We run the porter service for a group of hospitals, operate our own machines and pay for their repairs. Porters lose hours carrying medicine and meals to the wards, and we want a self-driving delivery robot with a locked cabinet for those runs.

1. Quantity: 200 a year, at no more than €20,000 each.
2. Load: 50 kg, spread evenly over three trays of 300 × 400 mm, each loaded up to 80 mm high.
3. Size: at most 1,150 mm long, 600 mm wide and 1,300 mm high, and 110 kg empty. It must turn round within a 1.6 m circle.
4. Speed: 1.2 m/s on the level. Loaded, it must start and stop on a ramp of 1 in 12, and stay there if power fails.
5. It crosses lift gaps of 30 mm and sills of 5 mm.
6. It works eight hours between charges, then recharges unattended within three hours.
7. It stops for people ahead and behind, and on touch. An emergency stop is within reach at both ends. ISO 3691-4 applies.
8. Only authorised staff can open the cabinet, and every opening is recorded. A key opens it when power is gone.
9. It is wiped with disinfectant several times a day. A 200 ml cup spilled in the cabinet must not reach the electrics.
10. One person can push a failed robot aside, even with a flat battery.
11. Our technicians change battery, drives and bumpers with hand tools, without dismantling the cabinet.
12. It carries our touch screen (330 × 214 × 25 mm, 1.3 kg, VESA 75), and shows its state to people on either side.
13. The maker is a mid-sized equipment builder with machining, welding, sheet metal, plastics forming, printing, coating and assembly, and regular suppliers of castings, mouldings, extrusions, rubber and electronics.

---

## What a loaded ramp asks of the wheels

At the limit the robot weighs 110 + 50 = 160 kg. On 1 in 12 the slope takes 130 N, rolling at 0.015 takes 24 N, and starting at 0.3 m/s² takes 48 N: 202 N in all. With two 200 mm drive wheels that is 10.1 N·m each. Holding takes 130 × 0.1 / 2 = 6.5 N·m each.

| Question | Taken | Rejected | Why it loses |
|---|---|---|---|
| Wheel layout | two drives towards the tail, two casters in the nose | drives midway between four casters | turns in about 1.05 m instead of 1.38 m, but 1.6 m is allowed, and it brings two more small wheels to every sill |
| Drive | geared motor inside the wheel | gearless hub motor | the motor that fits gives 2 N·m of the 10.1 needed |
| | | in-line gearmotor beside the wheel | only 36 mm is left between suspension arm and centre line |
| Chassis | laser-cut steel, welded | one aluminium casting | tooling and machining for a 950 mm piece, spread over 200 a year |
| Large shells | ABS sheet, formed | injection moulding | a large tool for each shell strains the €20,000 price |

## A drive inside a 200 mm wheel

An outer-rotor motor gives 2 N·m at 800 rpm. Stepped planets reduce it by 48/40 × 110/22 = 6. That gives about 11 N·m after losses, and 133 rpm, or 1.4 m/s. Peak torque is 24 N·m, and the gear set is rated at 35. A spring-applied 3 N·m brake on the rotor holds 18 N·m at the wheel without power.

The wheel turns on a 6004 and a 6002 bearing. A hollow 20 mm axle of 42CrMo4 carries the motor leads through its 11 mm bore. The wheel load of about 500 N acts 56 mm outside the arm: 500 × 56 / 650 mm³ = 43 MPa where the clamping flat begins. A hard bump triples that, and a notch factor of 3 makes it 390 MPa, against a yield of about 750 for this quenched and tempered steel. The four M8 clamp screws get only 12 N·m and thread lock, because full torque could crush the hollow axle.

## Four contacts on an uneven floor

Rigid drives would lose grip whenever one wheel hung free. Each drive therefore sits on a trailing arm, with the axle 125 mm and the spring 195 mm behind the pivot. The 25 N/mm spring acts as 25 × (195/125)² = 61 N/mm at the wheel. The payload lies so that three quarters of it falls on the drives, which sink 3 mm.

Spring, payload and the drive's own weight put about 500 N on each wheel. The 202 N pull then needs a friction coefficient of 0.2. Upward travel is 17 mm, but the empty robot has only 3 mm of droop, of which one drive on a 5 mm sill takes 2.5.

The bought casters have 54 mm twin wheels. At 140 kg they share about 370 N. Leaving a 30 mm gap takes 370 × 15/22.4 = 248 N, and a 5 mm sill 263 N, against 480 N of peak thrust.

## A cabinet that stays shut and dry

Disinfectant and theft both point to stainless steel, 1.2 mm for the walls. Two shelves and a lift-out floor tub take the trays. The tub holds about 3 litres on the level. What runs down the walls passes a rubber kerb and drips from the door frame into a 0.25 litre tray with a drain.

The door seal pushes back with about 8 N. A 15 N solenoid lifts the 8 mm bolt, which lies inside the steel cabinet. A badge opens it and a sensor logs every opening while there is power; a small logger with its own battery does so without. A key pulls the same bolt by cable.

## Stopping for people

Safety scanners look out through slots at nose and tail. Rubber bumpers stand 18 mm proud over tape switches. A third tape switch lies along the handle's rim. Four stop buttons, two at each end, act through a two-channel relay that removes motor torque and closes the brakes. A light ring on each side shows the robot's state.

## A shift on one battery

The mean draw is estimated at 137 W, so eight hours take 1,096 of the battery's 1,280 Wh. The dock supplies 20 A. The electronics use about 3 A of it, so 43 Ah return in 43/17 = 2.5 hours. A separate 25 Wh supply can release the two 8 W brakes for about 90 minutes.

Two fans cool the electronics, and foam keeps their heat off the cabinet.

## Pieces and how 200 a year makes them

| Pieces | Material | Process, and what it asks of the shape |
|---|---|---|
| Base plate, beams, ribs | steel S235, 4 and 3 mm | laser-cut, bent, welded, powder-coated; flat parts, simple folds |
| Decks | aluminium 6061-T6, 6 mm | laser-cut; thick enough to tap |
| Posts, bumper rails | aluminium 6063-T6 | extruded; constant section |
| Cabinet, tub, shelves | stainless steel 304 | laser-cut, bent, welded; gripped edges hemmed |
| Swing arms, pivot seats | aluminium 6061-T6 | milled; bores in line |
| Hubs, covers, rotor bells | aluminium 6061-T6 | turned; bearing seats fine-turned |
| Axles | 42CrMo4 | turned, milled, ground |
| Shells, floor panels, top cover | ABS, 3 mm | draped where curved one way, otherwise vacuum-formed; even wall |
| Scanner funnel, bumper caps, grip liner | PA12 | printed; no tool |
| Bumpers; tyres | EPDM; natural rubber | moulded; tyres bonded to the hub |

Motors, gear sets, brakes, bearings, casters, battery, scanners, boxed electronics and lock are bought.

## Leads that move and leads that do not

Each drive's leads run in one 8 mm sleeve with a slack loop near the arm pivot. Main looms follow the side beams, clear of battery and wheels. The front shell's sonar lead has a loop, so the shell can stand beside the robot.

## Building up, and getting back in

The welded chassis comes first, then drives and springs, lower deck, battery, cabinet, electronics, upper deck, door and shells. Bumpers, floor panels, casters, top and screen follow, and the front shell closes the robot.

For service, shelves and tub lift out through the door. The battery then comes straight up. A drive is lifted until its tyre clears the base plate, moved 26 mm inward and taken up through the same opening. Bumpers peel off their rails. Their plugs lie above the floor panels, which come off only from below, and in front only after the casters. So each plug and its socket sit in an open clip, on a lead with 130 mm to spare, and a pull on the switch's own lead draws them out through the rail. A worn tyre is changed with its hub, which is the price of a bonded tread.

## Check against the brief

1. Price: not costed, which must be done before release. Formed shells, the welded chassis and printed small parts serve it.
2. Trays: met for size. The lowest entry is 109 mm, and 312 mm is free beside the lock. The 50 kg load is to be tested.
3. Size: met, 1,012 × 528 × 1,150 mm. Turning circle: met, 1.38 m. Mass: to be tested. The estimate is 90 kg, but the pieces may add up to nearer 100.
4. Speed: met by motor rating, 1.4 m/s. Ramp: torque and brakes suffice; grip is to be tested. The drive track is only 256 mm, so tipping needs a test too; the estimate is 18° sideways.
5. Gaps and sills: to be tested. The small casters are the weak spot, above all where they meet a gap at a slant. If they catch there, larger ones must go in.
6. Running and charging times: to be tested; calculated at 86% of the battery and 2.5 hours. A battery aged below that 86% must be changed. The dock is a separate design, still to be made: until then unattended charging isn't shown.
7. Emergency stops at both ends: met. Stop on touch: missed in part. The two bumpers feel a touch, and so does the switch strip along the handle's rim: the bare handle would stand 15 mm beyond the rear bumper, and there only the scanner could stop the robot. The sides have no switch. Bumpers with switches must also run along both sides, within the 600 mm width. It has to be worked out how they follow the 10 mm step between white and grey shells, what carries a push past those shells to the chassis, and how they come off for service. The model below doesn't have them yet; they must be in it before it is released. People ahead and behind: not yet shown. From 1.2 m/s even 480 N stops 140 kg only in 0.21 m, and the bumpers are 18 mm deep: the scanners' fields must slow the robot before it touches anyone, and the force of a touch must be worked out. Stopping distances and ISO 3691-4: to be tested.
8. Badge and key: met. Record: met with power, to be tested without. The lock's sensor is dead when power is gone, and an opening by key would then not be logged; the logger with its own battery, set off by a magnet on the door, records the time of each. The magnet sits 50 mm from the hinge and the door's free edge 425 mm, so 10 mm of travel at the magnet are 85 mm at the edge: whether the logger also notices a door that is only ajar is to be tested; if not, logger and magnet must move towards the free edge.
9. Spill: the tub's 3 litres take the 200 ml, and at 1 in 12 it still keeps 18.5 × 222 / 2 × 352 mm³ = 0.7 litres; on a ramp the shallow drip tray depends on its drain. At 1 in 12 its 118 mm length tilts by 118/12 = 10 mm, but it is only 7 mm deep, so without a drain it would keep less than half of its 0.25 litres. The 8 mm drain lies at half that length and is led past the electrics to below the floor panels, so that uphill and downhill at most 59/12 = 5 mm stands at the lower end; this is to be tested on the ramp. What it lets out falls on the floor and has to be wiped up. ABS and the lights' acrylic are to be tested against your disinfectants.
10. Pushing with a flat battery: brake release met while the standby supply is charged; push force to be tested. Once that supply is empty the brakes stay shut: a hand release or an outside feed must be added.
11. Service access: met for the battery, not yet for the drives. Both pass the 320 mm wide opening under the tub, but while a drive is out the chassis must be propped; points for that, clear of the ABS floor, aren't in the model yet and must be added. Met for the bumpers: to reach their plugs from below, the robot would have to be raised, but plug and socket come out through the rail. At most 90 mm lie between their joint and the rail's face, and the socket is 22 mm long: 112 of the 130 mm that the lead has to spare. Pushed back in, they lie loose above the floor panel, since the clip can't be reached from the rail; that the rear lead's slack then stays clear of the tyre is to be tested.
12. Screen mount and side lights: met.
13. Maker: met; each process in the table of pieces is the maker's own or a regular supplier's.

design.py (build123d, millimetres) builds the pieces and their assembly, and ends with product, the parts list, where each made piece names the folder of its shop programs. Part 1 of 5:

FILE: design.py
import functools
import math

from build123d import *


# ---- Skin. x runs from the nose (casters) to the tail (door).
WALL, GAP, PROUD, SILL_PROUD = 3, 1, 0.3, 0.4  # the outer face of a formed shell, and of the deeper sill, may stand so far proud
FLOOR_Z, FLOOR_EDGE = 46, 6
RIM_Z = FLOOR_Z + FLOOR_EDGE
HEM_Z = RIM_Z + GAP / 2  # the walls stand on the floor panels' rim
WHITE_Y, GREY_Y = 248, 238
# An end in plan: way along x, tip, half width, corner radius, side radius, sweep of the crown, sweep of the side arc
NOSE = (-1, 484, WHITE_Y, 65, 115, 11.5, 12)
BROW = (*NOSE[:3], 80, *NOSE[4:])  # above the scanner slot the corners are rounder
SKIRT = (1, 473, GREY_Y, 126, 540, 10, 15)
TAIL = (1, 422, GREY_Y, 108, 540, 12, 15)
HANDLE = (1, 509, WHITE_Y, 186, 420, 11, 10)
FRONT_SEAM_X, COLOUR_SEAM_X, TAPER_X = -101, 49, (-5, 60)
NOSE_SEAM_Y, TAIL_SEAM_Y = 212, 188  # seams round the corners
SLOT_Z, SLOT_H, SLOT_X = 126, 66, -245
STRIP_Z, STRIP_H, STRIP_X, STRIP_ANGLE = 99, 36, -250, 80
SWEEP = ((-256, SLOT_Z), (-200, 81), (FRONT_SEAM_X - GAP / 2, 57))
RING_X, RING_Z, RING_D, DISC_D, RING_FLANGE = -64, 257, 334, 306, 8
BOSS_R, BOSS_FOOT_R, BOSS_BLEND_R = 214, 240, 40
RAMP_X, GREY_X, RAMP_Z = -250, -141, 440
SHOULDER_Z, GREY_TOP_Z, CREASE_Z, TOP_Z = 742, 818, 858, 920
GREY_CORNER_R, DOME_R, TOP_EDGE_R = 60, 330, 16
DOME_RUN = math.sqrt(DOME_R**2 - (DOME_R - TOP_Z + SHOULDER_Z) ** 2)
TOP_DRAFT, CHEEK_X, CHEEK_WALL, SOFFIT_FLANGE, LAP, BOND = 1.5, GREY_X + GREY_CORNER_R, 4, 14, 10, 0.1  # the top is bonded from five pieces, its joints filled and painted over
SKIRT_Z, WAIST_Z, SKIRT_BLEND = 114, 226, 8
DOOR_X, DOOR_Z, DOOR_TOP_Z, DOOR_GAP = 313, 243, 710, 2
GRIP_X, GRIP_W, GRIP_BAR, GRIP_R = 438, 200, 20, 18
GRIP_SEAT = WALL + 0.2  # cover, core and soffit leave a glue line round the grip's liner
DISH_R, DISH_TOP_R, DISH_H, DISH_HOLE, DISH_EDGE = 51, 48, 14, 22, 4
WHEEL_SLOT = (178, 40, 14)
BUMPER_Z, BUMPER_H, BUMPER_OUT, BUMPER_WALL, BUMPER_LIP, CAP_SEAM = 63, 30, 18, 3, 3.5, 1.5
SWITCH_T, SWITCH_GAP, BUMPER_RIB = 4, 0.6, 6  # a rib in the 40 Shore A rubber trips the tape switch after 1 mm
FRONT_BUMPER, REAR_BUMPER = (NOSE, 65, 82), (SKIRT, 53, 65)  # end, where the rubber ends, where its cap ends
HANDLE_REACH, HANDLE_SWITCH_Z, HANDLE_LEAD_ANGLE = 60, 881, 40  # the handle stands out further than the rear bumper, so its rim has a tape switch too
SCREEN_X, SCREEN_TOP, SCREEN = -470, 1150, (330, 214, 25)
SCREEN_Z = SCREEN_TOP - SCREEN[1] / 2

# ---- Wheels
WHEEL_X, WHEEL_Y, WHEEL_R, TYRE_W, RIM_R = 179, 128, 100, 31, 84
CASTER_X, CASTER_Y, CASTER_R, CASTER_W, CASTER_BODY_W, TRAIL = -357, 157, 27, 30, 9, 18
TYRE_FOOT, TYRE_KEY = 28, (RIM_R - 1.5, -5, 5)  # the tread is vulcanised onto the rim, and into a groove in it
SWIVEL_Z, STEM_COLLAR = 55, 16
STEM_D, STEM_L, STEM_RING_Z, STEM_WIRE, STEM_BARB = 11, 22, 17.3, 1.2, 0.35  # the usual 11 x 22 grip-ring stem: it is pushed in and pulled out by hand

# ---- Chassis and frame
BASE_Z, BASE_T, STEEL_T, DECK_T = 64, 4, 3, 6
BASE_TOP = BASE_Z + BASE_T
LOWER_Z, UPPER_Z = 226, 712
LOWER_TOP, UPPER_TOP = LOWER_Z + DECK_T, UPPER_Z + DECK_T
BEAM_X, BEAM_Y, BEAM_FOOT, BEAM_TOP, BEAM_FLANGE = 30, 184, 700, 524, 27
BEAM_HOLES, BEAM_HOLE_Y = (-240, -80, 80, 240), 169
SCOOP_R, SCOOP_Z = 25, WHEEL_R - 3  # a scoop in each window's sill clears the hub's end at full droop
RIB_X, RIB_H, CASTER_RIB_L = (-181.5, 10.5, 295), 50, 227
WELL_X, WELL_Y = (-209, 285), 160  # battery and drives come out through this opening in the lower deck
POST, POST_Y, POST_X, PORT_TAP = 30, 198, (-185, 150), 22
TAB_W, TAB_T, TAB_LEG, TAB_H, TAB_HOLE = 24, 2, 30, 25, 22
TAB_GAP, PEG_Z, PEG_HOLE, PEG_FOOT = 8, 14, 10, 16  # tabs are screwed to the frame first; the shells' ball studs then snap into grommets in them
FLOOR_HOLE, BARB = 14, 0.8  # the floor panels snap on the same way, last and from below
SEAM_STRAP, SEAM_SCREW, SEAM_SINK = (40, 40), 10, 6.8  # straps behind the corner seams hold the edges level, and lock the sides on; their screws lie flush
BRACKET_W, BRACKET_T, BRACKET_LEG, BRACKET_HOLE, RAIL_T, RAIL_H, RAIL_SCREW_Z, RAIL_SINK = 20, 4, 32, 23, 4, 25, 60, 9
RAIL_STEM, STUD_D = (1.5, 14), 20  # the rail is a T, and the bumper's lips snap in behind its face
TOP_OPENING, TOP_OPENING_X, TRAY_LIP, PILLAR_X, PILLAR_Y, PILLAR_H = (440, 310, 40), 95, 14, (-60, 280), 120, 160
CORE_Z, CORE_T, CORE_W, CORE_SINK, BLOCK_X, BLOCK_D = UPPER_TOP + PILLAR_H, 15, 32, 18, (-150, 380), 30
DEVICE_HOLE, SONAR_HOLE, LEAD_D, LEAD_HOLE = 22.5, 18.5, 7, 16
PLUG_D, PLUG_L = 6.5, 22  # an M5 connector, IEC 61076-2-105: a bumper's plug passes its lead's holes
WASHER_T, SONAR_L, SONAR_SEAL_T, SONAR_LIFT = 1.6, 24, 1.5, 1.3  # a sonar's head squeezes its rubber ring
CORE_TOP = CORE_Z + CORE_T
TRAY_Z = CORE_TOP + 0.1  # the formed tray's floor comes out so much thicker than its rim
NECK, NECK_WALL, NECK_PORT, NECK_TOP, VESA, ACCESS_D = (44, 110, 12), 2.5, 22, 1100, 75, 9
NECK_X = SCREEN_X + SCREEN[2] + NECK[0] / 2

# ---- Suspension. At 61 N/mm a wheel the empty robot rides level, 3 mm off the droop stops; 50 kg sink it by 3 mm.
ARM_L, ARM_W, ARM_Y, ARM_TOP, ARM_BOTTOM, ARM_BOSS, TAIL_T = 125, 36, 54, 8, -22, 16, 14
PIVOT_X, PIVOT_D, BUSH_D, BUSH_L, BUSH_FLANGE = WHEEL_X - ARM_L, 12, 16, 12, 2
SEAT_T, SEAT_L, SEAT_PITCH, SEAT_R, SEAT_WEB, DOWEL_D = 12, 50, 34, 14, 10, 6
SEAT_OFF = ARM_W / 2 + BUSH_FLANGE + 0.2 + SEAT_T / 2
SEAT_W, SEAT_GAP = 2 * SEAT_OFF + SEAT_T, 2 * SEAT_OFF - SEAT_T
CLIP_OFF = SEAT_W / 2 + 0.2
CLAMP, CLAMP_PITCH, AXLE_FLAT = (54, ARM_W, 15), (36, 18), 8.5  # the clamp bears on the hollow axle: its screws are tightened crosswise to 12 N m, with thread lock
WELD_NUT, WELD_COLLAR, WELD_HOLE = (17, 8, 10), (12.4, 1.15), 12.5  # DIN 929 M10: its collar centres it in the base plate's hole
SPRING_ARM, SPRING_D, SPRING_WIRE, SPRING_L, SPRING_FREE, SPRING_COILS, SPRING_SINK = 195, 32, 4.5, 85, 92, 8, 2
SPRING_X, SPRING_Z = PIVOT_X + SPRING_ARM, WHEEL_R - SPRING_SINK
DROOP_Z, DROOP_H, BUMP_Z, BUMP_H, BUFFER_D = BASE_TOP + 8.4, 5, 126, 24, 22
ARM_DOWN, ARM_UP = (round(math.degrees(math.atan2(way, SPRING_ARM + BUFFER_D / 2)), 1) for way in (DROOP_Z + DROOP_H - 0.3 - WHEEL_R + TAIL_T, BUMP_Z - SPRING_Z))

# ---- Hub drive, along its own z, outboard up, from the middle of the tyre
MODULE, SUN_TEETH, PLANET_TEETH, PLANETS = 0.6, 40, (48, 22), 4  # stepped planets: the large step runs on the sun, the small one in the ring
RING_TEETH = SUN_TEETH + sum(PLANET_TEETH)
RATIO, PRESS = PLANET_TEETH[0] * RING_TEETH / (SUN_TEETH * PLANET_TEETH[1]), 0.02
AXLE_END, AXLE_R, JOURNAL_R, BORE_R = ARM_Y - ARM_W / 2 - WHEEL_Y, 10, 7.5, 5.5
MAIN_BEARING_Z, COLLAR_Z, CUP_Z, BRAKE_Z, OUTER_BEARING_Z = -49, -37, -28, -16, 42
ROTOR_BEARING_Z = (-12, 2)
STATOR_Z, STATOR_L, STATOR_BORE_R, STATOR_R, MAGNET_R = -10.5, 14, 36, 65, 71.5
BELL_Z, SLEEVE_R, SLEEVE_END, GEAR_Z, STEP_Z, CARRIER_Z, RING_GEAR_R = 8.5, 15, 16, 17, 24, 31, 43
HUB_Z, JOINT_Z, HUB_BORE_R, BULGE_R, COVER_PCD, COVER_SINK, WAVE_GAP = 18, -15, 75.5, 46, 158, 6.8, 0.6
BRAKE_PCD, BRAKE_TOP, CUP_BORE_R, CUP_R, ENCODER_PCD, SLEEVE_COLLAR_R = 52, BRAKE_Z + 17, 33, 38, 56, 18
CUP_KEY, CARRIER_KEY = (6, 10, 3.5, (CUP_Z + BRAKE_Z) / 2), (5, 15, 3, CARRIER_Z + 5.2)  # keyseats: width, length, depth, middle
LEAD_Z, LEAD_SLOT, CHANNEL_R, DUCT_H, DUCT_WALL = (COLLAR_Z + CUP_Z) / 2, (11, 7), 31, 6, 1.2  # the leads' way: a slot in the axle, a duct, a channel in the cup
# Half sections of turned pieces, (radius, z), anticlockwise
AXLE = [(BORE_R, AXLE_END), (AXLE_R, AXLE_END), (AXLE_R, COLLAR_Z), (13, COLLAR_Z), (13, CUP_Z), (AXLE_R + PRESS, CUP_Z), (AXLE_R + PRESS, BRAKE_Z), (8.75, BRAKE_Z),
        (8.75, ROTOR_BEARING_Z[0]), (JOURNAL_R, ROTOR_BEARING_Z[0]), (JOURNAL_R, OUTER_BEARING_Z + 9), (0, OUTER_BEARING_Z + 9), (0, CUP_Z + 2.3), (BORE_R, CUP_Z - 1)]
CUP = [(AXLE_R, CUP_Z), (CUP_R, CUP_Z), (CUP_R, STATOR_Z), (STATOR_BORE_R - 0.03, STATOR_Z), (STATOR_BORE_R - 0.03, STATOR_Z + STATOR_L), (CUP_BORE_R, STATOR_Z + STATOR_L),
       (CUP_BORE_R, BRAKE_Z), (AXLE_R, BRAKE_Z)]
ROTOR_SEAT, OUTER_SEAT, MAIN_SEAT = ((d - tight) / 2 for d, tight in ((24, 0.015), (32, PRESS), (42, PRESS)))  # for 6802, 6002 and 6004
SLEEVE = [(ROTOR_SEAT, -12), (SLEEVE_R + PRESS, -12), (SLEEVE_R + PRESS, BELL_Z - 2), (SLEEVE_COLLAR_R, BELL_Z - 2), (SLEEVE_COLLAR_R, BELL_Z), (SLEEVE_R + PRESS, BELL_Z),
          (SLEEVE_R + PRESS, SLEEVE_END), (ROTOR_SEAT, SLEEVE_END), (ROTOR_SEAT, 2), (11, 2), (11, -7), (ROTOR_SEAT, -7)]
SLEEVE_FLAT, DOG, GEAR_SCREWS_PCD = 14, (4, 3), 77  # the flat drives the brake, two dogs the sun gear
BELL = [(MAGNET_R + 0.03, STATOR_Z), (74, STATOR_Z), (74, BELL_Z + 4), (22, BELL_Z + 4), (22, SLEEVE_END), (SLEEVE_R, SLEEVE_END), (SLEEVE_R, BELL_Z), (70, BELL_Z),
        (70, STATOR_Z + STATOR_L), (MAGNET_R + 0.03, STATOR_Z + STATOR_L)]
HUB_FACE, HUB_END, PLUG_R, RIM_BEVEL = 42, 55, 14, HUB_Z - TYRE_W / 2
HUB = [(HUB_BORE_R, JOINT_Z), (RIM_R, JOINT_Z), (RIM_R, TYRE_W / 2), (RIM_R - RIM_BEVEL, HUB_Z), (BULGE_R, HUB_Z), (BULGE_R, HUB_FACE), (22, HUB_FACE),
       (22, HUB_END), (PLUG_R, HUB_END), (PLUG_R, OUTER_BEARING_Z + 9), (OUTER_SEAT, OUTER_BEARING_Z + 9), (OUTER_SEAT, 39), (35.8, 39), (35.8, CARRIER_Z), (RING_GEAR_R, CARRIER_Z),
       (RING_GEAR_R, HUB_Z - 3), (HUB_BORE_R, HUB_Z - 3)]
COVER_TOP, COVER_R, SPIGOT_R = STATOR_Z - 1, RIM_R - 0.5, HUB_BORE_R - 0.03  # a spigot centres the cover, and screws draw it hard onto the hub's face
COVER = [(17.5, -54), (26, -54), (26, -44), (BULGE_R, -44), (BULGE_R, -HUB_Z), (COVER_R, -HUB_Z), (COVER_R, JOINT_Z), (SPIGOT_R, JOINT_Z), (SPIGOT_R, COVER_TOP), (72.5, COVER_TOP),
         (72.5, JOINT_Z), (43, JOINT_Z), (43, COLLAR_Z), (MAIN_SEAT, COLLAR_Z), (MAIN_SEAT, MAIN_BEARING_Z), (17.5, MAIN_BEARING_Z)]
SPACER, BEARING_SPACER = ([(JOURNAL_R + 0.05, z0), (8.6, z0), (8.6, z1), (JOURNAL_R + 0.05, z1)] for z0, z1 in ((ROTOR_BEARING_Z[1] + 5, CARRIER_Z), (ROTOR_BEARING_Z[0] + 5, ROTOR_BEARING_Z[1])))
PIVOT_PIN = [(0, -36), (PIVOT_D / 2 - PRESS, -36), (PIVOT_D / 2 - PRESS, 36), (0, 36)]
CLIP_GROOVES = [(4.5, -CLIP_OFF - 1.15, -CLIP_OFF), (4.5, CLIP_OFF, CLIP_OFF + 1.15)]
CAP_SPIGOT, CAP_T = SPRING_Z + SPRING_L - BUMP_Z - BUMP_H, 10
SPRING_CAP = [(5.25, -CAP_SPIGOT), (11, -CAP_SPIGOT), (11, 0), (17, 0), (17, CAP_T), (5.25, CAP_T)]
SOCKET_R = 14
SOCKET = [(STEM_D / 2, 12), (STEM_D / 2, -BASE_T), (9.9, -BASE_T), (9.9, 0), (SOCKET_R, 0), (SOCKET_R, STEM_L - BASE_T), (6, STEM_L - BASE_T), (6, 13)]  # the ring opens behind a ramp
COLLAR_H = 12
HINGE_PIN = [(0, -DECK_T - 5), (7, -DECK_T - 5), (7, -DECK_T), (4, -DECK_T), (4, COLLAR_H - 0.5), (3 - PRESS, COLLAR_H - 0.5), (3 - PRESS, COLLAR_H + 8), (0, COLLAR_H + 8)]
HINGE_RELIEF, HINGE_FLATS = (3.1, -DECK_T, 2.5 - DECK_T), 11

# ---- Cabinet and door
INOX_T, JAMB_T, RIB_T = 1.2, 5, 6
LINER_X, LINER_Y, LINER_Z, LINER_TOP, LINER_LIP = -200, POST_Y - POST / 2 - 2, 253, 691, 13  # the cabinet goes down between the posts with 2 mm a side
JAMB_X, JAMB_Y, MID_Z = 307, 218, (LOWER_TOP + UPPER_Z) / 2
SHELF_Z, SHELF, LEDGE, SHELF_HOOK = (402, 540), (496, 352, 14), (488, 16, 23), 7
SHELF_X = (LINER_X + JAMB_X) / 2
HEM_L, EDGE_R = 6, 5  # edges that a hand grips are hemmed, free corners are rounded, and every cut edge in reach is deburred
DRIP_T, DRIP_X, DRIP_Y, DRIP_RIM, DRIP_SLOPE, DRIP_LIP, DRIP_HUMP = 2, 290, 200, 7, 4, 2, 4.5
DRIP_Z, DRIP_FLOOR_Z = DOOR_Z - DOOR_GAP - DRIP_T, LOWER_TOP + 0.1  # the formed floor comes out so much thicker than the rim
DRAIN, DRAIN_D, DRAIN_TUBE = ((DRIP_X + TAIL[1]) / 2, -172), 8, (15, 18)  # at half the drip tray's length, and beside the electrics
LOGGER, LOGGER_X, LOGGER_Z = (37, 15, 85), 287, 620  # no deeper than the shelf ledges, so that trays pass it
SILL_Z = DRIP_Z - GAP / 2
JAMB_Z = (DRIP_Z + DRIP_T + 3, UPPER_Z - GAP)  # its lower edge drips into the tray
INSULATION = (10, 320, 430)
PAN_T, HATCH_T, HATCH_X, HATCH_Y, PAN_Z = 2, 1.5, (-182, 288), 165, LINER_Z + LINER_LIP
KERB_T, KERB_W, HATCH_RIM, HATCH_GRIP, HATCH_RIB, HATCH_RIB_Y = 4, 10, 20, 12, 15, 80
HATCH_Z = PAN_Z + KERB_T
FOOT, FOOT_HOLE, FOOT_X = (30, 30, 50), 19, {LOWER_TOP: (-120, 90), UPPER_Z: (-75, 215)}  # the upper feet are staggered, so that a driver passes them
HINGE, DOOR_SWING, KNUCKLE_R, NECK_R, TOOTH_R = (293, 217), 110, 6, (23.5, 36), 64
DOOR_RIB_Z = (LOWER_TOP + COLLAR_H + 1, UPPER_Z - COLLAR_H - 1.5 - RIB_T)
PANEL_X, PANEL_Y, PANEL_FLANGE, PANEL_SCREW_Y = 317.5, 208, 26, (-170, 0, 170)
GASKET_FREE, GASKET_LEAN, GASKET_T, GASKET_W, GASKET_LIP = 9, 50, 5.9, 12, 1.2  # a lip seal: the jamb bends it back by 3.5, with 8 N in all, so it seals any gap from 3 to 8
LOCK_L, LOCK_W, LOCK_TOP, LOCK_EAR, LOCK_EAR_T, LOCK_SCREWS, RELEASE_HOLE = 60, 26, 65, 83, 4, ((-50, 74), (-30, 74)), 12
LOCK_Y = INOX_T + JAMB_T + LOCK_W / 2 - LINER_Y  # lock, bolt, striker and their screws lie inside the steel cabinet
LOCK_Z, BOLT_X, BOLT_D, BOLT_LIFT, LOCK_LEAD_X = 585, 292, 8, 10, 215
STRIKER_T, STRIKER_W, STRIKER_H, STRIKER_SCREWS = 4, 26, 29, ((-6, -18), (6, -18))
STRIKER_WINDOW, STRIKER_SET = (12, 16), 2  # the bolt has 4 of room to either side and behind; slots set the striker's height
PULL_ANGLE, PULL_Z, PULL_PITCH, PULL_PLATE = -6, 610, 96, (2.2, 140)  # the plate: half its angle, its height

# ---- Electrics
BATTERY, BATTERY_X, STRAP_W, STRAP_FOOT, PAD_T = (186, 260, 155), (RIB_X[0] + RIB_X[1]) / 2, 60, 26, 3
BATTERY_PLUGS, BATTERY_PLUG_Z, BATTERY_SOCKET = ((-1, -90), (-1, 65), (1, 100)), 209, 10  # end and y of the load, CAN and charge sockets
SCANNER_X, REAR_SCANNER_X, SCANNER, SCANNER_PLATE, SCAN_Z, SCAN_SLOT = -420, 365, (80, 80, 95), (80, 120), 158, (320, 24)
REAR_BAY = ((REAR_SCANNER_X, 50), (410, SCAN_SLOT[0] / 2), (SKIRT[1], SCAN_SLOT[0] / 2))  # half the room that the rear scanner sweeps, in plan
TRAY_X, TRAY_T, TRAY_Y, TRAY_FLANGE, TRAY_SCREW_Y = -218, 4, 205, 26, (-195, 195)
RISER_X, RISER_Y, FAN_X, FAN_Y, FAN_D, FAN_PITCH, FAN_H, GUARD_T = -300, 90, -372, 108, 76, 71.5, 25, 1.6
# Two fans draw 50 m3/h of room air through the scanner slot's ceiling; it leaves high in the service cover, 3 K warmer.
CEILING_Z, INLET_WALL = SLOT_Z + SLOT_H + WALL, 2
INLET_H = LOWER_Z - CEILING_Z - 0.5
VENT_W, VENT_PITCH, OUTLET_L, OUTLET_ROWS, OUTLET_ANGLE, OUTLET_Z = 5, 9, 80, 12, 7.5, 630
LANE_Z, LOFT_Z, SIDE_LANE_Y, BEAM_LANE_Y, SADDLE_X, SADDLE = 212, 731, 222, 172, (-220, 30, 280), (12, 22, 42)
CAMERA_X, CAMERA_Z, SPEAKER_Z, CAMERA_PITCH, SPEAKER_PITCH, HANGER_Y = -452, 676, 600, 45, 96, 68
CHARGE_X, CHARGE_Z, CHARGE_PITCH, CHARGE_BLOCK, CHARGE_STRIP, CHARGE_SINK = 440, 96, 34, (22, 116, 44), (10, 30, 25), 1.5  # side by side, and high enough for any load
CHARGE_SCREW_Y, CHARGE_FOOT_Y, TERMINAL_HOLE, TERMINAL_Z, STRIP_TAP = 11.5, 48, 16, CHARGE_Z + 3, 6
LUG_T, LUG_BARREL, LUG_REACH = 0.8, 5.6, 7.6
LEAD_Y, LEAD_HOLES, SONAR_Z, HEADER_Z = {NOSE: 17, SKIRT: 125}, ((-226, 17), (335, 160)), 320, 770
STOP_L, NOSE_STOP_ANGLE, NOSE_STOP_Z = 42, 10, 810
ISOLATOR_H, ISOLATOR_W, ISOLATOR_HOLE, ISOLATOR_FEET = 40, 50, 46, ((-20, -18), (-20, 18))  # it stands on the frame, behind a hole in the service cover
LOOK_Z, LOOK_DOWN, LOOK_ARM, LOOK_SCREWS, LOOK_LEAD = 895, 55, 24, ((-34, 868), (34, 868)), (16, 922)  # the second camera sees the floor from just ahead of the bumper
PCB_T, STANDOFF_H, LED_SPACER, DIFFUSER_T, CARRIER_T = 1.6, 12, 8, 10, 8
POWER_BOARD, CONTROL_BOARD, STRIP_BOARD, RING_BOARD, RING_SCREW_R = (170, 100), (150, 100), (140, 22), (138, 170), 146
STRIP_BOARD_X, STRIP_PITCH, FUSE_PEG = -315, 126, (-41, 0)
# Boxed units: length, width, height; their lugs stand out along the length
COMPUTER, DRIVER, RELAY, CONTACTOR, CONVERTER = (160, 120, 52), (130, 96, 34), (100, 45, 60), (54, 40, 56), (74, 74, 32)
STANDBY, BRAKE_RELAY = (90, 74, 60), (54, 40, 30)
DRIVER_X, LUG = 349, 12

CLEAR = {3: 3.4, 4: 4.5, 5: 5.5, 6: 6.6, 8: 9, 10: 11}
PITCH = {3: 0.5, 4: 0.7, 5: 0.8, 6: 1, 8: 1.25}
SIDES = (-1, 1)
UP, DOWN, AFT, FORE = (0, 0, 1), (0, 0, -1), (1, 0, 0), (-1, 0, 0)
ON_FACE = (Align.CENTER, Align.CENTER, Align.MIN)
UNDER_FACE = (Align.CENTER, Align.CENTER, Align.MAX)
FLIP = Rot(180, 0, 0)


# ---- Outlines in plan

def arcs(end, inset=0.0, shift=0.0):
    """The three arcs of half an end, from its tip to its side: centre, radius, first and last angle of the normal."""
    way, tip, half, corner, side, first, last = end
    a, b = math.radians(first), math.radians(90 - last)
    crown = (half - corner * (math.sin(b) - math.sin(a)) - side * (1 - math.sin(b))) / math.sin(a)
    x, y, out = tip - shift, 0, []
    for r, t0, t1 in ((crown, 0, first), (corner, first, 90 - last), (side, 90 - last, 90)):
        cx, cy = x - r * math.cos(math.radians(t0)), y - r * math.sin(math.radians(t0))
        out.append((way * cx, cy, r - inset, t0, t1))
        x, y = cx + r * math.cos(math.radians(t1)), cy + r * math.sin(math.radians(t1))
    return out


def arc_at(end, angle, inset=0.0, shift=0.0):
    return next(arc for arc in arcs(end, inset, shift) if abs(angle) <= arc[4])


def point_at(end, angle, inset=0.0, shift=0.0):
    """The point of an end whose normal lies at that angle from the tip; negative angles are on the -y side."""
    cx, cy, r, *_ = arc_at(end, angle, inset, shift)
    t = math.radians(abs(angle))
    return cx + end[0] * r * math.cos(t), math.copysign(cy + r * math.sin(t), angle)


def angle_at(end, x=None, y=None):
    """The angle at which an end passes that x, or that y."""
    for cx, cy, r, t0, t1 in arcs(end):
        ratio = (abs(y) - cy) / r if x is None else abs(x - cx) / r
        if abs(ratio) <= 1 and t0 <= (t := math.degrees(math.asin(ratio) if x is None else math.acos(ratio))) <= t1:
            return math.copysign(t, y or 1)


def end_edges(end, inset=0.0, shift=0.0, first=-90, last=90):
    stops = [first, *(t for t in (end[6] - 90, -end[5], end[5], 90 - end[6]) if first < t < last), last]
    return [Edge.make_three_point_arc(*(point_at(end, t, inset, shift) for t in (a, (a + b) / 2, b))) for a, b in zip(stops, stops[1:])]


def between(one, other):
    """The face between two runs of edges that go the same way."""
    face = Face(Wire([*one, Edge.make_line(one[-1] @ 1, other[-1] @ 1), *other[::-1], Edge.make_line(other[0] @ 0, one[0] @ 0)]))
    return face if face.normal_at().Z > 0 else -face


def plan(end, back, inset=0.0, z=0.0, shift=0.0):
    """An end at height z, with straight sides back to x = back, or on to another end."""
    rest = end_edges(back, inset) if isinstance(back, tuple) else [Edge.make_line((back, inset - end[2]), (back, end[2] - inset))]
    return Pos(0, 0, z) * between(end_edges(end, inset, shift), rest)


def ribbon(end, first, last, outer, inner, z):
    """A strip along an end, between two angles and two insets."""
    return Pos(0, 0, z) * between(end_edges(end, outer, 0, first, last), end_edges(end, inner, 0, first, last))


def on_end(end, angle, z, inset=0.0, width=0.0):
    """A place on an end, its x pointing out; a flat piece of that width touches the curve with its edges."""
    inset += width**2 / 8 / arc_at(end, angle, inset)[2]
    return Location((*point_at(end, angle, inset), z), (0, 0, angle if end[0] > 0 else 180 - angle))


def on_side(x, y, z):
    return Location((x, y, z), (0, 0, math.copysign(90, y)))


def facing(place):
    """The same place with its z pointing out."""
    return place * Rot(90, 0, 0) * Rot(0, 90, 0)


def lean(z):
    """How far its draft sets the top cover in at that height."""
    return (z - SHOULDER_Z) * math.tan(math.radians(TOP_DRAFT))


def on_dome(angle, z):
    """A place on the top cover's dome, its z pointing out."""
    rise = z - TOP_Z + DOME_R
    run = math.sqrt(DOME_R**2 - rise**2)
    tilt = math.degrees(math.atan2(rise * math.cos(math.radians(angle)), run))
    return facing(Pos(DOME_RUN - run - lean(z), 0) * on_end(BROW, angle, z, lean(z)) * Rot(0, -tilt, 0))


def side_plane(y):
    """Sketches on it are in x and z; it looks toward -y."""
    return Plane.XZ.offset(-y)


# ---- Shapes that many pieces use

def block(x0, x1, y0, y1, z0, z1):
    return Solid.make_box(x1 - x0, y1 - y0, z1 - z0, Plane((x0, y0, z0)))


def broken(points, edge=0.5):
    """A half section with its outside corners chamfered."""
    out = []
    for a, b, c in zip(points[-1:] + points[:-1], points, points[1:] + points[:1]):
        u, v = (Vector(a) - Vector(b)).normalized(), (Vector(c) - Vector(b)).normalized()
        out += [(b[0] + edge * w.X, b[1] + edge * w.Y) for w in (u, v)] if b[0] > 0 and v.cross(u).Z > 0.99 else [b]
    return out


def half_section(points, edge=0.5):
    with BuildSketch(Plane.XZ) as section:
        Polygon(*(broken(points, edge) if edge else points), align=None)
    return section.sketch


def tube_section(inner, outer, z0, z1, edge=0.0):
    return half_section([(inner, z0), (outer, z0), (outer, z1), (inner, z1)], edge)


def folded(line, t, radius=None):
    """The section of a sheet whose middle follows the line, bent to that inner radius (one thickness if none is given)."""
    with BuildSketch() as section:
        with BuildLine():
            FilletPolyline(*line, radius=(radius or t) + t / 2)
        trace(line_width=t)
    return section.sketch


def hemmed(line, t, side):
    """The same with an open hem at the line's end, turned to its left (side 1) or right (-1)."""
    end = Vector(line[-1])
    way = (end - Vector(line[-2])).normalized()
    start = end - 2 * t * way
    back = start + 3 * t * side * Vector(-way.Y, way.X)
    with BuildSketch() as section:
        with BuildLine():
            FilletPolyline(*line[:-1], start, radius=1.5 * t)
            TangentArc(start, back, tangent=way)
            Line(back, back - HEM_L * way)
        trace(line_width=t)
    return section.sketch


def tapped(d, depth):
    """A blind tapped hole from z = 0 down, with the tap drill's run-on."""
    core = (d - PITCH[d]) / 2
    with BuildPart() as hole:
        revolve(half_section([(0, -depth - 3 * PITCH[d]), (core, -depth - 3 * PITCH[d]), (core, -depth), (d / 2, -depth), (d / 2, 0), (0, 0)], 0), Axis.Z)
    return hole.part


def countersunk(d, across):
    """A screw's hole from z = 0 down, with a 90 degree countersink."""
    return turned([(0, -10), (CLEAR[d] / 2, -10), (CLEAR[d] / 2, (CLEAR[d] - across) / 2), (across / 2 + 1, 1), (0, 1)], 0)


def bolt_circle(d, count, start=0):
    return [(d / 2 * math.cos(t), d / 2 * math.sin(t)) for t in (math.radians(start + 360 * k / count) for k in range(count))]


def corners(dx, dy, x=0, y=0):
    return [(x + i * dx / 2, y + j * dy / 2) for i in SIDES for j in SIDES]


def at_height(points, z, turn=Location()):
    return [Pos(x, y, z) * turn for x, y in points]


def flat(places):
    return [(p.position.X, p.position.Y) for p in places]


def lug_holes(size):
    return [(s * (size[0] + LUG) / 2, y) for s in SIDES for y in ((-size[1] / 3, size[1] / 3) if size[1] > 80 else (0,))]


# ---- Where things go

TRAY_FACE = Plane((TRAY_X, 0, 0), (0, -1, 0), FORE).location  # on it: x is -y, y is z
HANGER_FACE = Plane((CAMERA_X, 0, 0), (0, -1, 0), FORE).location
LOOK_BEND = Pos(NECK_X - NECK[0] / 2 - TAB_T / 2, 0, LOOK_Z)
LOOK_FACE = LOOK_BEND * Rot(0, -LOOK_DOWN, 0) * Plane((-TAB_T / 2, 0, LOOK_ARM), (0, -1, 0), FORE).location
LOOK_FEET = [facing(Pos(NECK_X - NECK[0] / 2 - TAB_T, y, z)) * FLIP for y, z in LOOK_SCREWS]
HUBS = [Pos(WHEEL_X, s * WHEEL_Y, WHEEL_R) * Rot(0, 0, 90 + 90 * s) * Rot(90, 0, 0) for s in SIDES]
STATORS = [hub * Rot(0, 0, 90) for hub in HUBS]
ARMS = [Pos(PIVOT_X, s * ARM_Y, WHEEL_R) for s in SIDES]
RODS = [(SPRING_X, s * ARM_Y) for s in SIDES]
SEATS = flat(ARMS)
CASTERS = [(CASTER_X, s * CASTER_Y) for s in SIDES]
POSTS = [(x, s * POST_Y) for x in POST_X for s in SIDES]
PILLARS, COVER_BLOCKS, TOP_SCREWS = ([(x, s * PILLAR_Y) for x in row for s in SIDES] for row in (PILLAR_X, BLOCK_X, (TOP_OPENING_X - 125, TOP_OPENING_X + 125)))
FLOOR_STUDS = [[(x, s * y) for x, y in pairs for s in SIDES] + [(middle, 0)]
               for pairs, middle in ((((-425, 100), (-122, 200)), -270), (((-80, 200), (-5, 200)), 26), (((85, 200), (400, 120)), 270))]
BAY_STUDS = [(x, s * y) for x, y in ((-420, 140), (-310, 180)) for s in SIDES]
WHITE_TABS = [[on_side(x, s * (WHITE_Y - WALL), z) for x, z in ((-148, BASE_TOP), (20, BASE_TOP), (-340, LOWER_TOP), (122, LOWER_TOP), (-290, UPPER_TOP))] for s in SIDES]
GREY_TABS = [[on_side(x, s * (GREY_Y - WALL), z) for x, z in ((185, BASE_TOP), (-100, UPPER_TOP), (60, UPPER_TOP))]
             + [on_end(end, s * angle, z, WALL, PEG_FOOT) for end, angle, z in ((TAIL, 88, LOWER_TOP), (TAIL, 82, UPPER_TOP))] for s in SIDES]
COVER_SEATS = [(s * angle, z) for angle, z in ((6.5, LOWER_TOP), (9, UPPER_TOP)) for s in SIDES]
COVER_BRACKETS = [on_end(BROW, angle, z + BRACKET_T, WALL, BRACKET_W) * FLIP for angle, z in COVER_SEATS]
COVER_FEET = [bracket * Pos(-BRACKET_HOLE, 0) * FLIP for bracket in COVER_BRACKETS]
COVER_SCREWS = [facing(on_end(BROW, angle, z + BRACKET_T + BASE_TOP - RAIL_SCREW_Z)) for angle, z in COVER_SEATS]
SILL_SEATS, SILL_SCREW_Z = (-9, 9), 233  # two brackets under the lower deck hold the sill above its scanner slot
SILL_BRACKETS = [on_end(TAIL, angle, LOWER_Z, WALL, BRACKET_W) * FLIP for angle in SILL_SEATS]
SILL_FEET = [bracket * Pos(-BRACKET_HOLE, 0, STEEL_T) for bracket in SILL_BRACKETS]
SILL_SCREWS = [facing(on_end(TAIL, angle, SILL_SCREW_Z, -SILL_PROUD - 0.1)) for angle in SILL_SEATS]
HEADER_TABS = [on_end(TAIL, s * 10, UPPER_TOP, WALL, PEG_FOOT) for s in SIDES]
BAND_TABS = [on_side(-228, s * (WHITE_Y - WALL), BASE_TOP) for s in SIDES]
SKIN_TABS = [*WHITE_TABS[0], *WHITE_TABS[1], *GREY_TABS[0], *GREY_TABS[1], *HEADER_TABS]
PEGS = [facing(tab * Pos(0, 0, PEG_Z)) * FLIP for tab in SKIN_TABS]
TABS = [tab * Pos(-TAB_GAP, 0) for tab in SKIN_TABS] + BAND_TABS
SEAMS = {BROW: angle_at(BROW, y=NOSE_SEAM_Y), TAIL: angle_at(TAIL, y=TAIL_SEAM_Y)}
SEAM_STRAPS = {end: [Pos(0, 0, z) * turn for turn in (FLIP, Location()) for z in row] for end, row in ((BROW, (260, 660)), (TAIL, (HEADER_Z,)))}
SEAM_HOLES = {end: facing(on_end(end, angle - math.degrees(SEAM_SCREW / end[3]), 0)) for end, angle in SEAMS.items()}
SEAM_SCREWS = {end: [strap * SEAM_HOLES[end] for strap in straps] for end, straps in SEAM_STRAPS.items()}
TAB_SCREWS = [tab * Pos(-TAB_HOLE, 0, TAB_T) for tab in TABS]
RAIL_ANGLES = {NOSE: (-10.7, -5, 5, 10.7), SKIRT: (-24, -7, 7, 24)}
BRACKETS = [on_end(end, angle, BASE_TOP, WALL, BRACKET_W) for end, angles in RAIL_ANGLES.items() for angle in angles]
BRACKET_SCREWS = [bracket * Pos(-BRACKET_HOLE, 0, BRACKET_T) for bracket in BRACKETS]
RAIL_FACE = {NOSE: -RAIL_T, SKIRT: -RAIL_T - SILL_PROUD}
RAIL_SCREWS = {end: [facing(on_end(end, angle, RAIL_SCREW_Z, RAIL_FACE[end])) for angle in angles] for end, angles in RAIL_ANGLES.items()}
LEADS = {end: facing(on_end(end, angle_at(end, y=LEAD_Y[end]), RAIL_SCREW_Z)) for end in RAIL_ANGLES}
LEAD_PLUGS = [Pos(x, y, RAIL_SCREW_Z) * Rot(0, 0, turn) for x, (_, y), turn in zip((-410, 385), LEAD_HOLES, (180, 0))]
FRONT_SONARS = [facing(on_end(BROW, angle, SONAR_Z)) for angle in (-9, 0, 9)]
ISOLATOR_FOOT = on_end(BROW, -9.5, LOWER_TOP, WALL + 5)
ISOLATOR = facing(ISOLATOR_FOOT * Pos(0, 0, ISOLATOR_H))
ISOLATOR_SCREWS = [ISOLATOR_FOOT * Pos(x, y, TAB_T) for x, y in ISOLATOR_FEET]
REAR_SONARS = [facing(on_end(SKIRT, angle, CHARGE_Z)) for angle in (-8.5, 8.5)]
SILL_HOLES = ((CLEAR[4], RAIL_SCREWS[SKIRT] + SILL_SCREWS), (LEAD_D, [LEADS[SKIRT]]), (SONAR_HOLE, REAR_SONARS))
HEADER_DEVICES = [facing(on_end(TAIL, angle, HEADER_Z)) for angle in (10.5, 0, 5.5, -10.5)]
TAIL_STOPS = [Pos(365, s * 165, TOP_Z) for s in SIDES]  # a stop button at each rear corner of the top
NOSE_STOPS = [on_dome(s * NOSE_STOP_ANGLE, NOSE_STOP_Z) for s in SIDES]
STOP_BUTTONS = TAIL_STOPS + NOSE_STOPS
HANDLE_LEAD = facing(on_end(HANDLE, HANDLE_LEAD_ANGLE, HANDLE_SWITCH_Z, lean(HANDLE_SWITCH_Z) - BOND))
PULL = facing(on_end(TAIL, PULL_ANGLE, PULL_Z))
PULL_SCREWS = [PULL * Pos(0, s * PULL_PITCH / 2, -WALL - TAB_T) * FLIP for s in SIDES]
RINGS = [Pos(RING_X, s * WHITE_Y, RING_Z) * Rot(0, 0, 90 + 90 * s) * Rot(90, 0, 0) for s in SIDES]
STRIPS = [Pos(STRIP_BOARD_X, s * (WHITE_Y - WALL), STRIP_Z) * Rot(-90 * s, 0, 0) for s in SIDES]
RING_HOLES, STRIP_HOLES = bolt_circle(2 * RING_SCREW_R, 4, 6), [(s * STRIP_PITCH / 2, 0) for s in SIDES]
LED_SEATS = [ring * Pos(x, y, -DIFFUSER_T) * FLIP for ring in RINGS for x, y in RING_HOLES] + [strip * Pos(x, y, -CARRIER_T) * FLIP for strip in STRIPS for x, y in STRIP_HOLES]
UNITS = {"Computer": (COMPUTER, TRAY_FACE * Pos(100, 610)), "Converter": (CONVERTER, TRAY_FACE * Pos(130, 470)),
         "Safety relay": (RELAY, TRAY_FACE * Pos(-110, 470)), "Standby supply": (STANDBY, TRAY_FACE * Pos(16, 470)),
         "Motor driver": (DRIVER, Pos(DRIVER_X, 0, BASE_TOP) * Rot(0, 0, -90)), "Brake relay": (BRAKE_RELAY, Pos(DRIVER_X, -115, BASE_TOP))}
CONTACTORS = [TRAY_FACE * Pos(x, 340) * Rot(0, 0, 90) for x in (-60, -140)] + [Pos(DRIVER_X, 115, BASE_TOP)]  # two for the drives, one for charging
UNIT_SCREWS = [place * Pos(x, y, 3) for size, place in [*UNITS.values(), *((CONTACTOR, place) for place in CONTACTORS)] for x, y in lug_holes(size)]
TRAY_SCREWS, DRIVER_SCREWS = ([p for p in UNIT_SCREWS if (p.position.X < 0) == front] for front in (True, False))
POWER_PLACE, CONTROL_PLACE = (TRAY_FACE * Pos(x, z, STANDOFF_H - TRAY_T) for x, z in ((95, 335), (-105, 610)))
POWER_HOLES, CONTROL_HOLES = ([(x, s * (size[1] / 2 - 5)) for x in (5 - size[0] / 2, 0, size[0] / 2 - 5) for s in SIDES] for size in (POWER_BOARD, CONTROL_BOARD))
BOARD_SEATS = [place * Pos(x, y) for place, holes in ((POWER_PLACE, POWER_HOLES), (CONTROL_PLACE, CONTROL_HOLES)) for x, y in holes]
TRAY_FEET = [(TRAY_X - TRAY_FLANGE + 11, y) for y in TRAY_SCREW_Y]
DECK_SCREWS = [(BEAM_X + x, s * BEAM_HOLE_Y) for x in BEAM_HOLES for s in SIDES]
SEAT_SCREWS = [p for x, y in SEATS for p in corners(SEAT_PITCH, 2 * SEAT_OFF, x, y)]
DOWELS = [(x + s * SEAT_PITCH / 2, y) for x, y in SEATS for s in SIDES]
STRAP_SCREWS = corners(36, BATTERY[1] + 2 * STRAP_FOOT - 10, BATTERY_X)
SCANNERS = [Pos(SCANNER_X, 0, LOWER_TOP) * FLIP, Pos(REAR_SCANNER_X, 0, LOWER_Z) * FLIP]  # the rear one hangs under the deck, which is closed over it
SCANNER_PITCH = (40, 56)
PLATE_SCREWS, SCANNER_SCREWS, REAR_SCANNER_SCREWS = corners(40, SCANNER_PLATE[1] - 16, SCANNER_X), corners(*SCANNER_PITCH), corners(*SCANNER_PITCH, REAR_SCANNER_X)
CHARGE_FEET = [(CHARGE_X + 10, s * CHARGE_FOOT_Y) for s in SIDES]
CHARGE_POLES = [k * CHARGE_PITCH for k in (-1, 0, 1)]
STRIP_SCREW_Y = [y + s * CHARGE_SCREW_Y for y in CHARGE_POLES for s in SIDES]
FANS = [(FAN_X, s * FAN_Y) for s in SIDES]
FAN_SCREWS = [p for at in FANS for p in corners(FAN_PITCH, FAN_PITCH, *at)]
NECK_SCREWS, HANGER_SCREWS = [(NECK_X, s * NECK_PORT) for s in SIDES], [(CAMERA_X + 13, s * HANGER_Y) for s in SIDES]
LINER_FEET = [on_side(x, s * LINER_Y, z) * turn for (z, row), turn in zip(FOOT_X.items(), (Location(), FLIP)) for s in SIDES for x in row]
LINER_SCREWS = flat(foot * Pos(FOOT_HOLE, 0) for foot in LINER_FEET)
PANEL_SCREWS = [(PANEL_X + PANEL_FLANGE / 2, y) for y in PANEL_SCREW_Y]
PANEL_Z = (DOOR_RIB_Z[0] + RIB_T, DOOR_RIB_Z[1])
STRIKER = Pos(PANEL_X, LOCK_Y, LOCK_Z)
STRIKER_HOLES = [facing(Pos(0, y, z)) for y, z in STRIKER_SCREWS]
LOCK_LEADS = [(x, LOCK_Y) for x in (BOLT_X, LOCK_LEAD_X)]
ANTENNAS = [facing(on_side(-20, s * (GREY_Y - WALL), HEADER_Z)) * FLIP for s in SIDES]


def tab_holes(z):
    return flat(p for p in TAB_SCREWS if abs(p.position.Z - TAB_T - z) < 0.1)


# Holes of the three plates: tapped by size, and plain by diameter
BASE_TAPS = {4: tab_holes(BASE_TOP) + flat(DRIVER_SCREWS + BRACKET_SCREWS) + STRAP_SCREWS}
BASE_HOLES = {FLOOR_HOLE: sum(FLOOR_STUDS, []), CLEAR[5]: CHARGE_FEET, CLEAR[6]: SEAT_SCREWS, DOWEL_D: DOWELS, WELD_HOLE: RODS, 20: CASTERS, LEAD_HOLE: LEAD_HOLES, DRAIN_TUBE[1] + 4: [DRAIN]}
LOWER_TAPS = {4: tab_holes(LOWER_TOP) + FAN_SCREWS + PLATE_SCREWS + flat(COVER_FEET[:2] + SILL_FEET + ISOLATOR_SCREWS), 5: TRAY_FEET + LINER_SCREWS[:4]}
LOWER_HOLES = {CLEAR[4]: BAY_STUDS + REAR_SCANNER_SCREWS, CLEAR[5]: DECK_SCREWS, CLEAR[8]: [*POSTS, HINGE], FAN_D: FANS, DRAIN_TUBE[1]: [DRAIN]}  # the hinge pins' play sets the door's gaps
UPPER_TAPS = {4: tab_holes(UPPER_TOP) + flat(COVER_FEET[2:])}
UPPER_HOLES = {CLEAR[4]: HANGER_SCREWS, CLEAR[5]: TRAY_FEET + LINER_SCREWS[4:], CLEAR[8]: [*POSTS, *NECK_SCREWS, *PILLARS, HINGE], RELEASE_HOLE: [(BOLT_X, LOCK_Y)], 20: [(NECK_X, 0)]}

# ---- The skin's bodies; with an inset, the room inside them

def floor_outline(inset, z):
    with BuildSketch(Plane.XY.offset(z)) as outline:
        add(plan(NOSE, TAPER_X[0], inset))
        add(plan(SKIRT, TAPER_X[1], inset))
        Polygon(*[(x, s * (y - inset)) for s in SIDES for x, y in tuple(zip(TAPER_X, (WHITE_Y, GREY_Y)))[::-s]], align=None)
        fillet([v for v in outline.vertices() if TAPER_X[0] - 1 < v.X < TAPER_X[1] + 1], 150)
    return outline.sketch


@functools.cache
def floor_body(inset):
    slope = (DISH_R - DISH_TOP_R) / DISH_H
    grow = inset * (math.hypot(1, slope) - slope)
    with BuildPart() as body:
        extrude(floor_outline(inset, FLOOR_Z + inset), 30, dir=UP)
        with Locations(*at_height(CASTERS, FLOOR_Z + inset)):
            Cone(DISH_R + grow, DISH_TOP_R + grow, DISH_H, align=ON_FACE, mode=Mode.SUBTRACT)
        fillet(body.faces().sort_by(Axis.Z)[0].outer_wire().edges(), FLOOR_EDGE - inset)
        fillet(body.faces().sort_by(Axis.Z)[0].inner_wires().edges(), DISH_EDGE - inset)
        fillet(body.edges().filter_by(GeomType.CIRCLE).filter_by_position(Axis.Z, FLOOR_Z + DISH_H + inset - 0.1, FLOOR_Z + DISH_H + inset + 0.1), 2 + inset)
    return body.part


@functools.cache
def white_body(inset):
    """The nose and its -y side, with the ramp down to the grey level and the boss round the light ring."""
    step = WHITE_Y - GREY_Y
    slope = (BOSS_FOOT_R - BOSS_R) / step
    low, high, shrink = inset - GREY_Y, inset - WHITE_Y, inset * (math.hypot(1, slope) - slope)
    with BuildSketch(Plane.YZ.offset(RING_X)) as flank:
        crown, face = RING_Z + BOSS_R - shrink, high - 0.05
        Polygon((low + 1, RING_Z), (low + 1, crown + slope * (step + 1)), (face, crown), (face, RING_Z), align=None)
        fillet(flank.vertices().group_by(Axis.X)[0].sort_by(Axis.Y)[-1], BOSS_BLEND_R - inset)
    with BuildPart() as scoop:
        with BuildSketch():
            Polygon((2 * RAMP_X - GREY_X, high - step), (400, high - step), (400, low), (GREY_X, low), align=None)
        extrude(amount=1000, dir=UP)
        revolve(flank.sketch, Axis((RING_X, 0, RING_Z), (0, 1, 0)), mode=Mode.SUBTRACT)
        extrude(Pos(0, 0, RAMP_Z - RING_Z - BOSS_R) * flank.sketch, 400, dir=FORE, mode=Mode.SUBTRACT)
        add(block(RING_X - 400, RING_X, high - step, low + 1, -1, RING_Z), mode=Mode.SUBTRACT)
    with BuildPart() as body:
        extrude(plan(BROW, 300, inset, 10), 850, dir=UP)
        add(scoop.part, mode=Mode.SUBTRACT)
    return body.part


@functools.cache
def grey_body(inset):
    """The rear body: the skirt, its shoulder and the upright tail, blended into each other."""
    ease = SKIRT_BLEND / (WAIST_Z - SKIRT_Z)

    def section(z, share):
        return plan(tuple(a + (b - a) * share for a, b in zip(SKIRT, TAIL)), -300, inset, z - inset / 4)

    skirt = [section(SKIRT_Z + (k - 1) * SKIRT_BLEND, ease * (k / 2) ** 2) for k in range(3)]
    waist = [section(WAIST_Z + (k - 1) * SKIRT_BLEND, 1 - ease * (1 - k / 2) ** 2) for k in range(3)]
    with BuildPart() as body:
        extrude(skirt[0], 100 - SKIRT_BLEND, dir=DOWN)
        loft(skirt)
        loft([skirt[-1], waist[0]], ruled=True)
        loft(waist)
        extrude(waist[-1], 700, dir=UP)
    return body.part


def grey_outline(grow):
    """What shows grey on a side, in x and z."""
    with BuildSketch() as area:
        with BuildLine():
            Polyline((GREY_X - grow, RING_Z), (COLOUR_SEAM_X - grow, RING_Z), (COLOUR_SEAM_X - grow, 0), (600, 0), (600, GREY_TOP_Z + grow), (GREY_X - grow, GREY_TOP_Z + grow), close=True)
        make_face()
        fillet(area.vertices().group_by(Axis.Y)[-1].sort_by(Axis.X)[0], GREY_CORNER_R + grow)
        with Locations((RING_X, RING_Z)):
            Circle(BOSS_FOOT_R - grow, mode=Mode.SUBTRACT)
        fillet(area.vertices().group_by(Axis.X)[0].sort_by(Axis.Y)[0], 20 + grow)
    return area.sketch


def band_outline(grow):
    """A side of the nose band, in x and z: its top edge sweeps down from the scanner slot to the floor seam."""
    sweep = [(x + grow * dx, z + grow) for (x, z), dx in zip(SWEEP, (0.5, 0.3, 1))]
    with BuildSketch() as area:
        with BuildLine():
            Polyline(sweep[2], (sweep[2][0], 0), (-600, 0), (-600, SLOT_Z + grow), sweep[0])
            ThreePointArc(*sweep)
        make_face()
        fillet(area.vertices().group_by(Axis.X)[-1].sort_by(Axis.Y)[-1], 3.2 + grow)
    return area.sketch


def white_outline():
    with BuildSketch() as area:
        Polygon((-500, HEM_Z), (300, HEM_Z), (300, SHOULDER_Z - GAP), (-500, SHOULDER_Z - GAP), align=None)
        add(grey_outline(0), mode=Mode.SUBTRACT)
        add(band_outline(GAP), mode=Mode.SUBTRACT)
        with Locations((SLOT_X - 200, SLOT_Z + SLOT_H / 2)):
            SlotOverall(400, SLOT_H, mode=Mode.SUBTRACT)
        with Locations((SWEEP[0][0] + GAP / 2 - 50, SLOT_Z + 10)):
            Rectangle(100, 30, mode=Mode.SUBTRACT)
        with Locations((RING_X, RING_Z)):
            Circle(RING_D / 2 + 0.25, mode=Mode.SUBTRACT)
    return area.faces().sort_by(SortBy.AREA)[-1]


def grey_side_outline():
    with BuildSketch() as area:
        add(grey_outline(-GAP))
        Rectangle(1400, 2 * HEM_Z, mode=Mode.SUBTRACT)
        with Locations((DOOR_X + 200, (DOOR_Z + DOOR_TOP_Z) / 2)):
            RectangleRounded(400, DOOR_TOP_Z - DOOR_Z + 2 * DOOR_GAP, 6.5, mode=Mode.SUBTRACT)
    return area.face()


def grip_outline(grow):
    x, y, radius, *_ = arcs(HANDLE, lean(CREASE_Z) + GRIP_BAR - grow)[0]
    with BuildSketch() as area:
        with Locations((x, y)):
            Circle(radius)
        with Locations((GRIP_X - grow + 100, 0)):
            Rectangle(200, GRIP_W + 2 * grow, mode=Mode.INTERSECT)
        fillet([v for v in area.vertices() if abs(v.Y) > GRIP_W / 2 - 1], GRIP_R + grow)
    return area.face()


@functools.cache
def top_body(inset):
    """The top cover: a domed nose and a rounded rim."""
    top, edge, dome, low = TOP_Z - inset, TOP_EDGE_R - inset, DOME_R - inset, SHOULDER_Z - 20

    def section(z):
        rim = TOP_EDGE_R - math.sqrt(max(edge**2 - max(z - top + edge, 0) ** 2, 0)) + lean(z)
        easing = 0.25 * inset * ((z - low) / (top - low)) ** 3  # keeps the wall even at the dome's corners
        return plan(BROW, HANDLE, rim - easing / 4, z, DOME_RUN - math.sqrt(dome**2 - (z - top + dome) ** 2) - rim - easing)

    with BuildPart() as body:
        loft([section(top - edge - (top - edge - low) * (1 - k / 8) * (1 - k / 12)) for k in range(9)])
        loft([section(top - edge + edge * math.sin(k * math.pi / 12)) for k in range(7)])
    return body.part


@functools.cache
def soffit_body(inset):
    """Under the top cover: the slope from the grey body out to the crease and the handle."""
    with BuildPart() as body:
        loft([plan(end, RAMP_X, edge + 0.85 * inset, z + inset, -0.6 * inset) for end, edge, z in ((TAIL, 0, GREY_TOP_Z), (HANDLE, lean(CREASE_Z), CREASE_Z))], ruled=True)
        fillet(body.faces().sort_by(Axis.Z)[0].edges().sort_by(Axis.X)[1:], FLOOR_EDGE - inset)
    return body.part


@functools.cache
def cheek_body(inset):
    """Above the -y ramp, where the soffit runs out into the nose's side."""
    levels = (SHOULDER_Z - 30, SHOULDER_Z, GREY_TOP_Z, CREASE_Z, CREASE_Z + 30)
    flush = [WHITE_Y - lean(z) for z in levels]
    sunk = [GREY_Y] * 3 + flush[3:]
    with BuildPart() as body:
        for x, widths in ((RAMP_X - 30, flush), (RAMP_X, flush), (GREY_X, sunk), (CHEEK_X + 30, sunk)):
            with BuildSketch(Plane.YZ.offset(x)):
                Polygon((-200, levels[0]), (-200, levels[-1]), *[(inset - y, z) for y, z in zip(widths, levels)][::-1], align=None)
        loft(ruled=True)
    return body.part


@functools.cache
def tray_body(inset):
    """What lies above the top tray's underside; with an inset, above its top."""
    length, width, corner = TOP_OPENING
    with BuildPart() as body:
        for z, back in ((TRAY_Z + inset, 15), (TOP_Z + inset, 5)):
            with BuildSketch(Plane.XY.offset(z)):
                RectangleRounded(length - 2 * back - 1.4 * inset, width - 2 * back - 1.4 * inset, corner - back - 0.7 * inset)
        loft()
        with Locations((0, 0, TOP_Z + inset)):
            Box(length + 100, width + 100, 10, align=ON_FACE)
        fillet(body.edges().group_by(Axis.Z)[0], 8 - inset)
        fillet(body.faces().filter_by(Plane.XY).sort_by(Axis.Z)[1].inner_wires()[0].edges(), 3 + inset)
    return body.part


# ---- Shells. Those with one curvature are heated, draped over a former and cooled on it; the others are vacuum-formed.

def floor_panel(x0, x1):
    with BuildPart() as part:
        add(floor_body(0))
        add(floor_body(WALL), mode=Mode.SUBTRACT)
        add(block(x0, x1, -300, 300, 0, RIM_Z), mode=Mode.INTERSECT)
    return part.part


def make_front_floor():
    with BuildPart() as part:
        add(floor_body(0))
        add(floor_body(WALL), mode=Mode.SUBTRACT)
        add(block(-500, FRONT_SEAM_X - GAP / 2, -300, 300, 0, BASE_Z), mode=Mode.INTERSECT)
        extrude(plan(NOSE, 0, -5, RIM_Z) - plan(NOSE, 0, 10, RIM_Z), 20, dir=UP, mode=Mode.SUBTRACT)
        with Locations(*CASTERS):
            Hole(DISH_HOLE / 2)
    return part.part


def make_middle_floor():
    return floor_panel(FRONT_SEAM_X + GAP / 2, COLOUR_SEAM_X - GAP / 2)


def make_rear_floor():
    with BuildPart() as part:
        add(floor_panel(COLOUR_SEAM_X + GAP / 2, 500))
        with BuildSketch():
            with Locations(*flat(HUBS)):
                RectangleRounded(*WHEEL_SLOT)
            with Locations(DRAIN):
                Circle(DRAIN_TUBE[1] / 2 + 2)
        extrude(amount=BASE_Z, mode=Mode.SUBTRACT)
    return part.part


@functools.cache
def make_white_side_left():
    with BuildPart() as part:
        add(white_body(0))
        add(white_body(WALL), mode=Mode.SUBTRACT)
        extrude(side_plane(-NOSE_SEAM_Y - GAP) * white_outline(), 60, dir=(0, -1, 0), mode=Mode.INTERSECT)
    return part.part


def make_white_side_right():
    with BuildPart() as part:
        add(make_white_side_left())
        mirror(about=Plane.XZ, mode=Mode.REPLACE)
    return part.part


@functools.cache
def make_grey_side_left():
    with BuildPart() as part:
        add(grey_body(0))
        add(grey_body(WALL), mode=Mode.SUBTRACT)
        extrude(side_plane(-TAIL_SEAM_Y - GAP) * grey_side_outline(), 60, dir=(0, -1, 0), mode=Mode.INTERSECT)
    return part.part


def make_grey_side_right():
    with BuildPart() as part:
        add(make_grey_side_left())
        mirror(about=Plane.XZ, mode=Mode.REPLACE)
    return part.part


def strip_solid(shrink):
    """The -y light strip's share of the nose band."""
    low, high = STRIP_Z - STRIP_H / 2 + shrink, STRIP_H - 2 * shrink
    with BuildPart() as part:
        with BuildSketch(Plane.XY.offset(low)):
            add(ribbon(NOSE, -90, -STRIP_ANGLE - shrink / 2, 0, WALL, 0))
            x = point_at(NOSE, 90)[0]
            Polygon((x, -WHITE_Y), (STRIP_X - STRIP_H / 2, -WHITE_Y), (STRIP_X - STRIP_H / 2, WALL - WHITE_Y), (x, WALL - WHITE_Y), align=None)
        extrude(amount=high)
        with BuildSketch(side_plane(WALL - WHITE_Y)):
            with Locations((STRIP_X - STRIP_H / 2, STRIP_Z)):
                Circle(high / 2)
        extrude(amount=WALL)
    return part.part


def make_strip_lens():
    return strip_solid(0.3)


def make_nose_band():
    with BuildPart() as part:
        extrude(plan(NOSE, 0, 0, HEM_Z) - plan(NOSE, 1, WALL, HEM_Z), 100, dir=UP)
        extrude(side_plane(300) * band_outline(0), 600, dir=(0, -1, 0), mode=Mode.INTERSECT)
        window = strip_solid(0)
        add([window, window.mirror(Plane.XZ)], mode=Mode.SUBTRACT)
        for d, places in ((CLEAR[4], RAIL_SCREWS[NOSE]), (LEAD_D, [LEADS[NOSE]])):  # behind the bumper
            with Locations(*places):
                Hole(d / 2, 12)
    return part.part
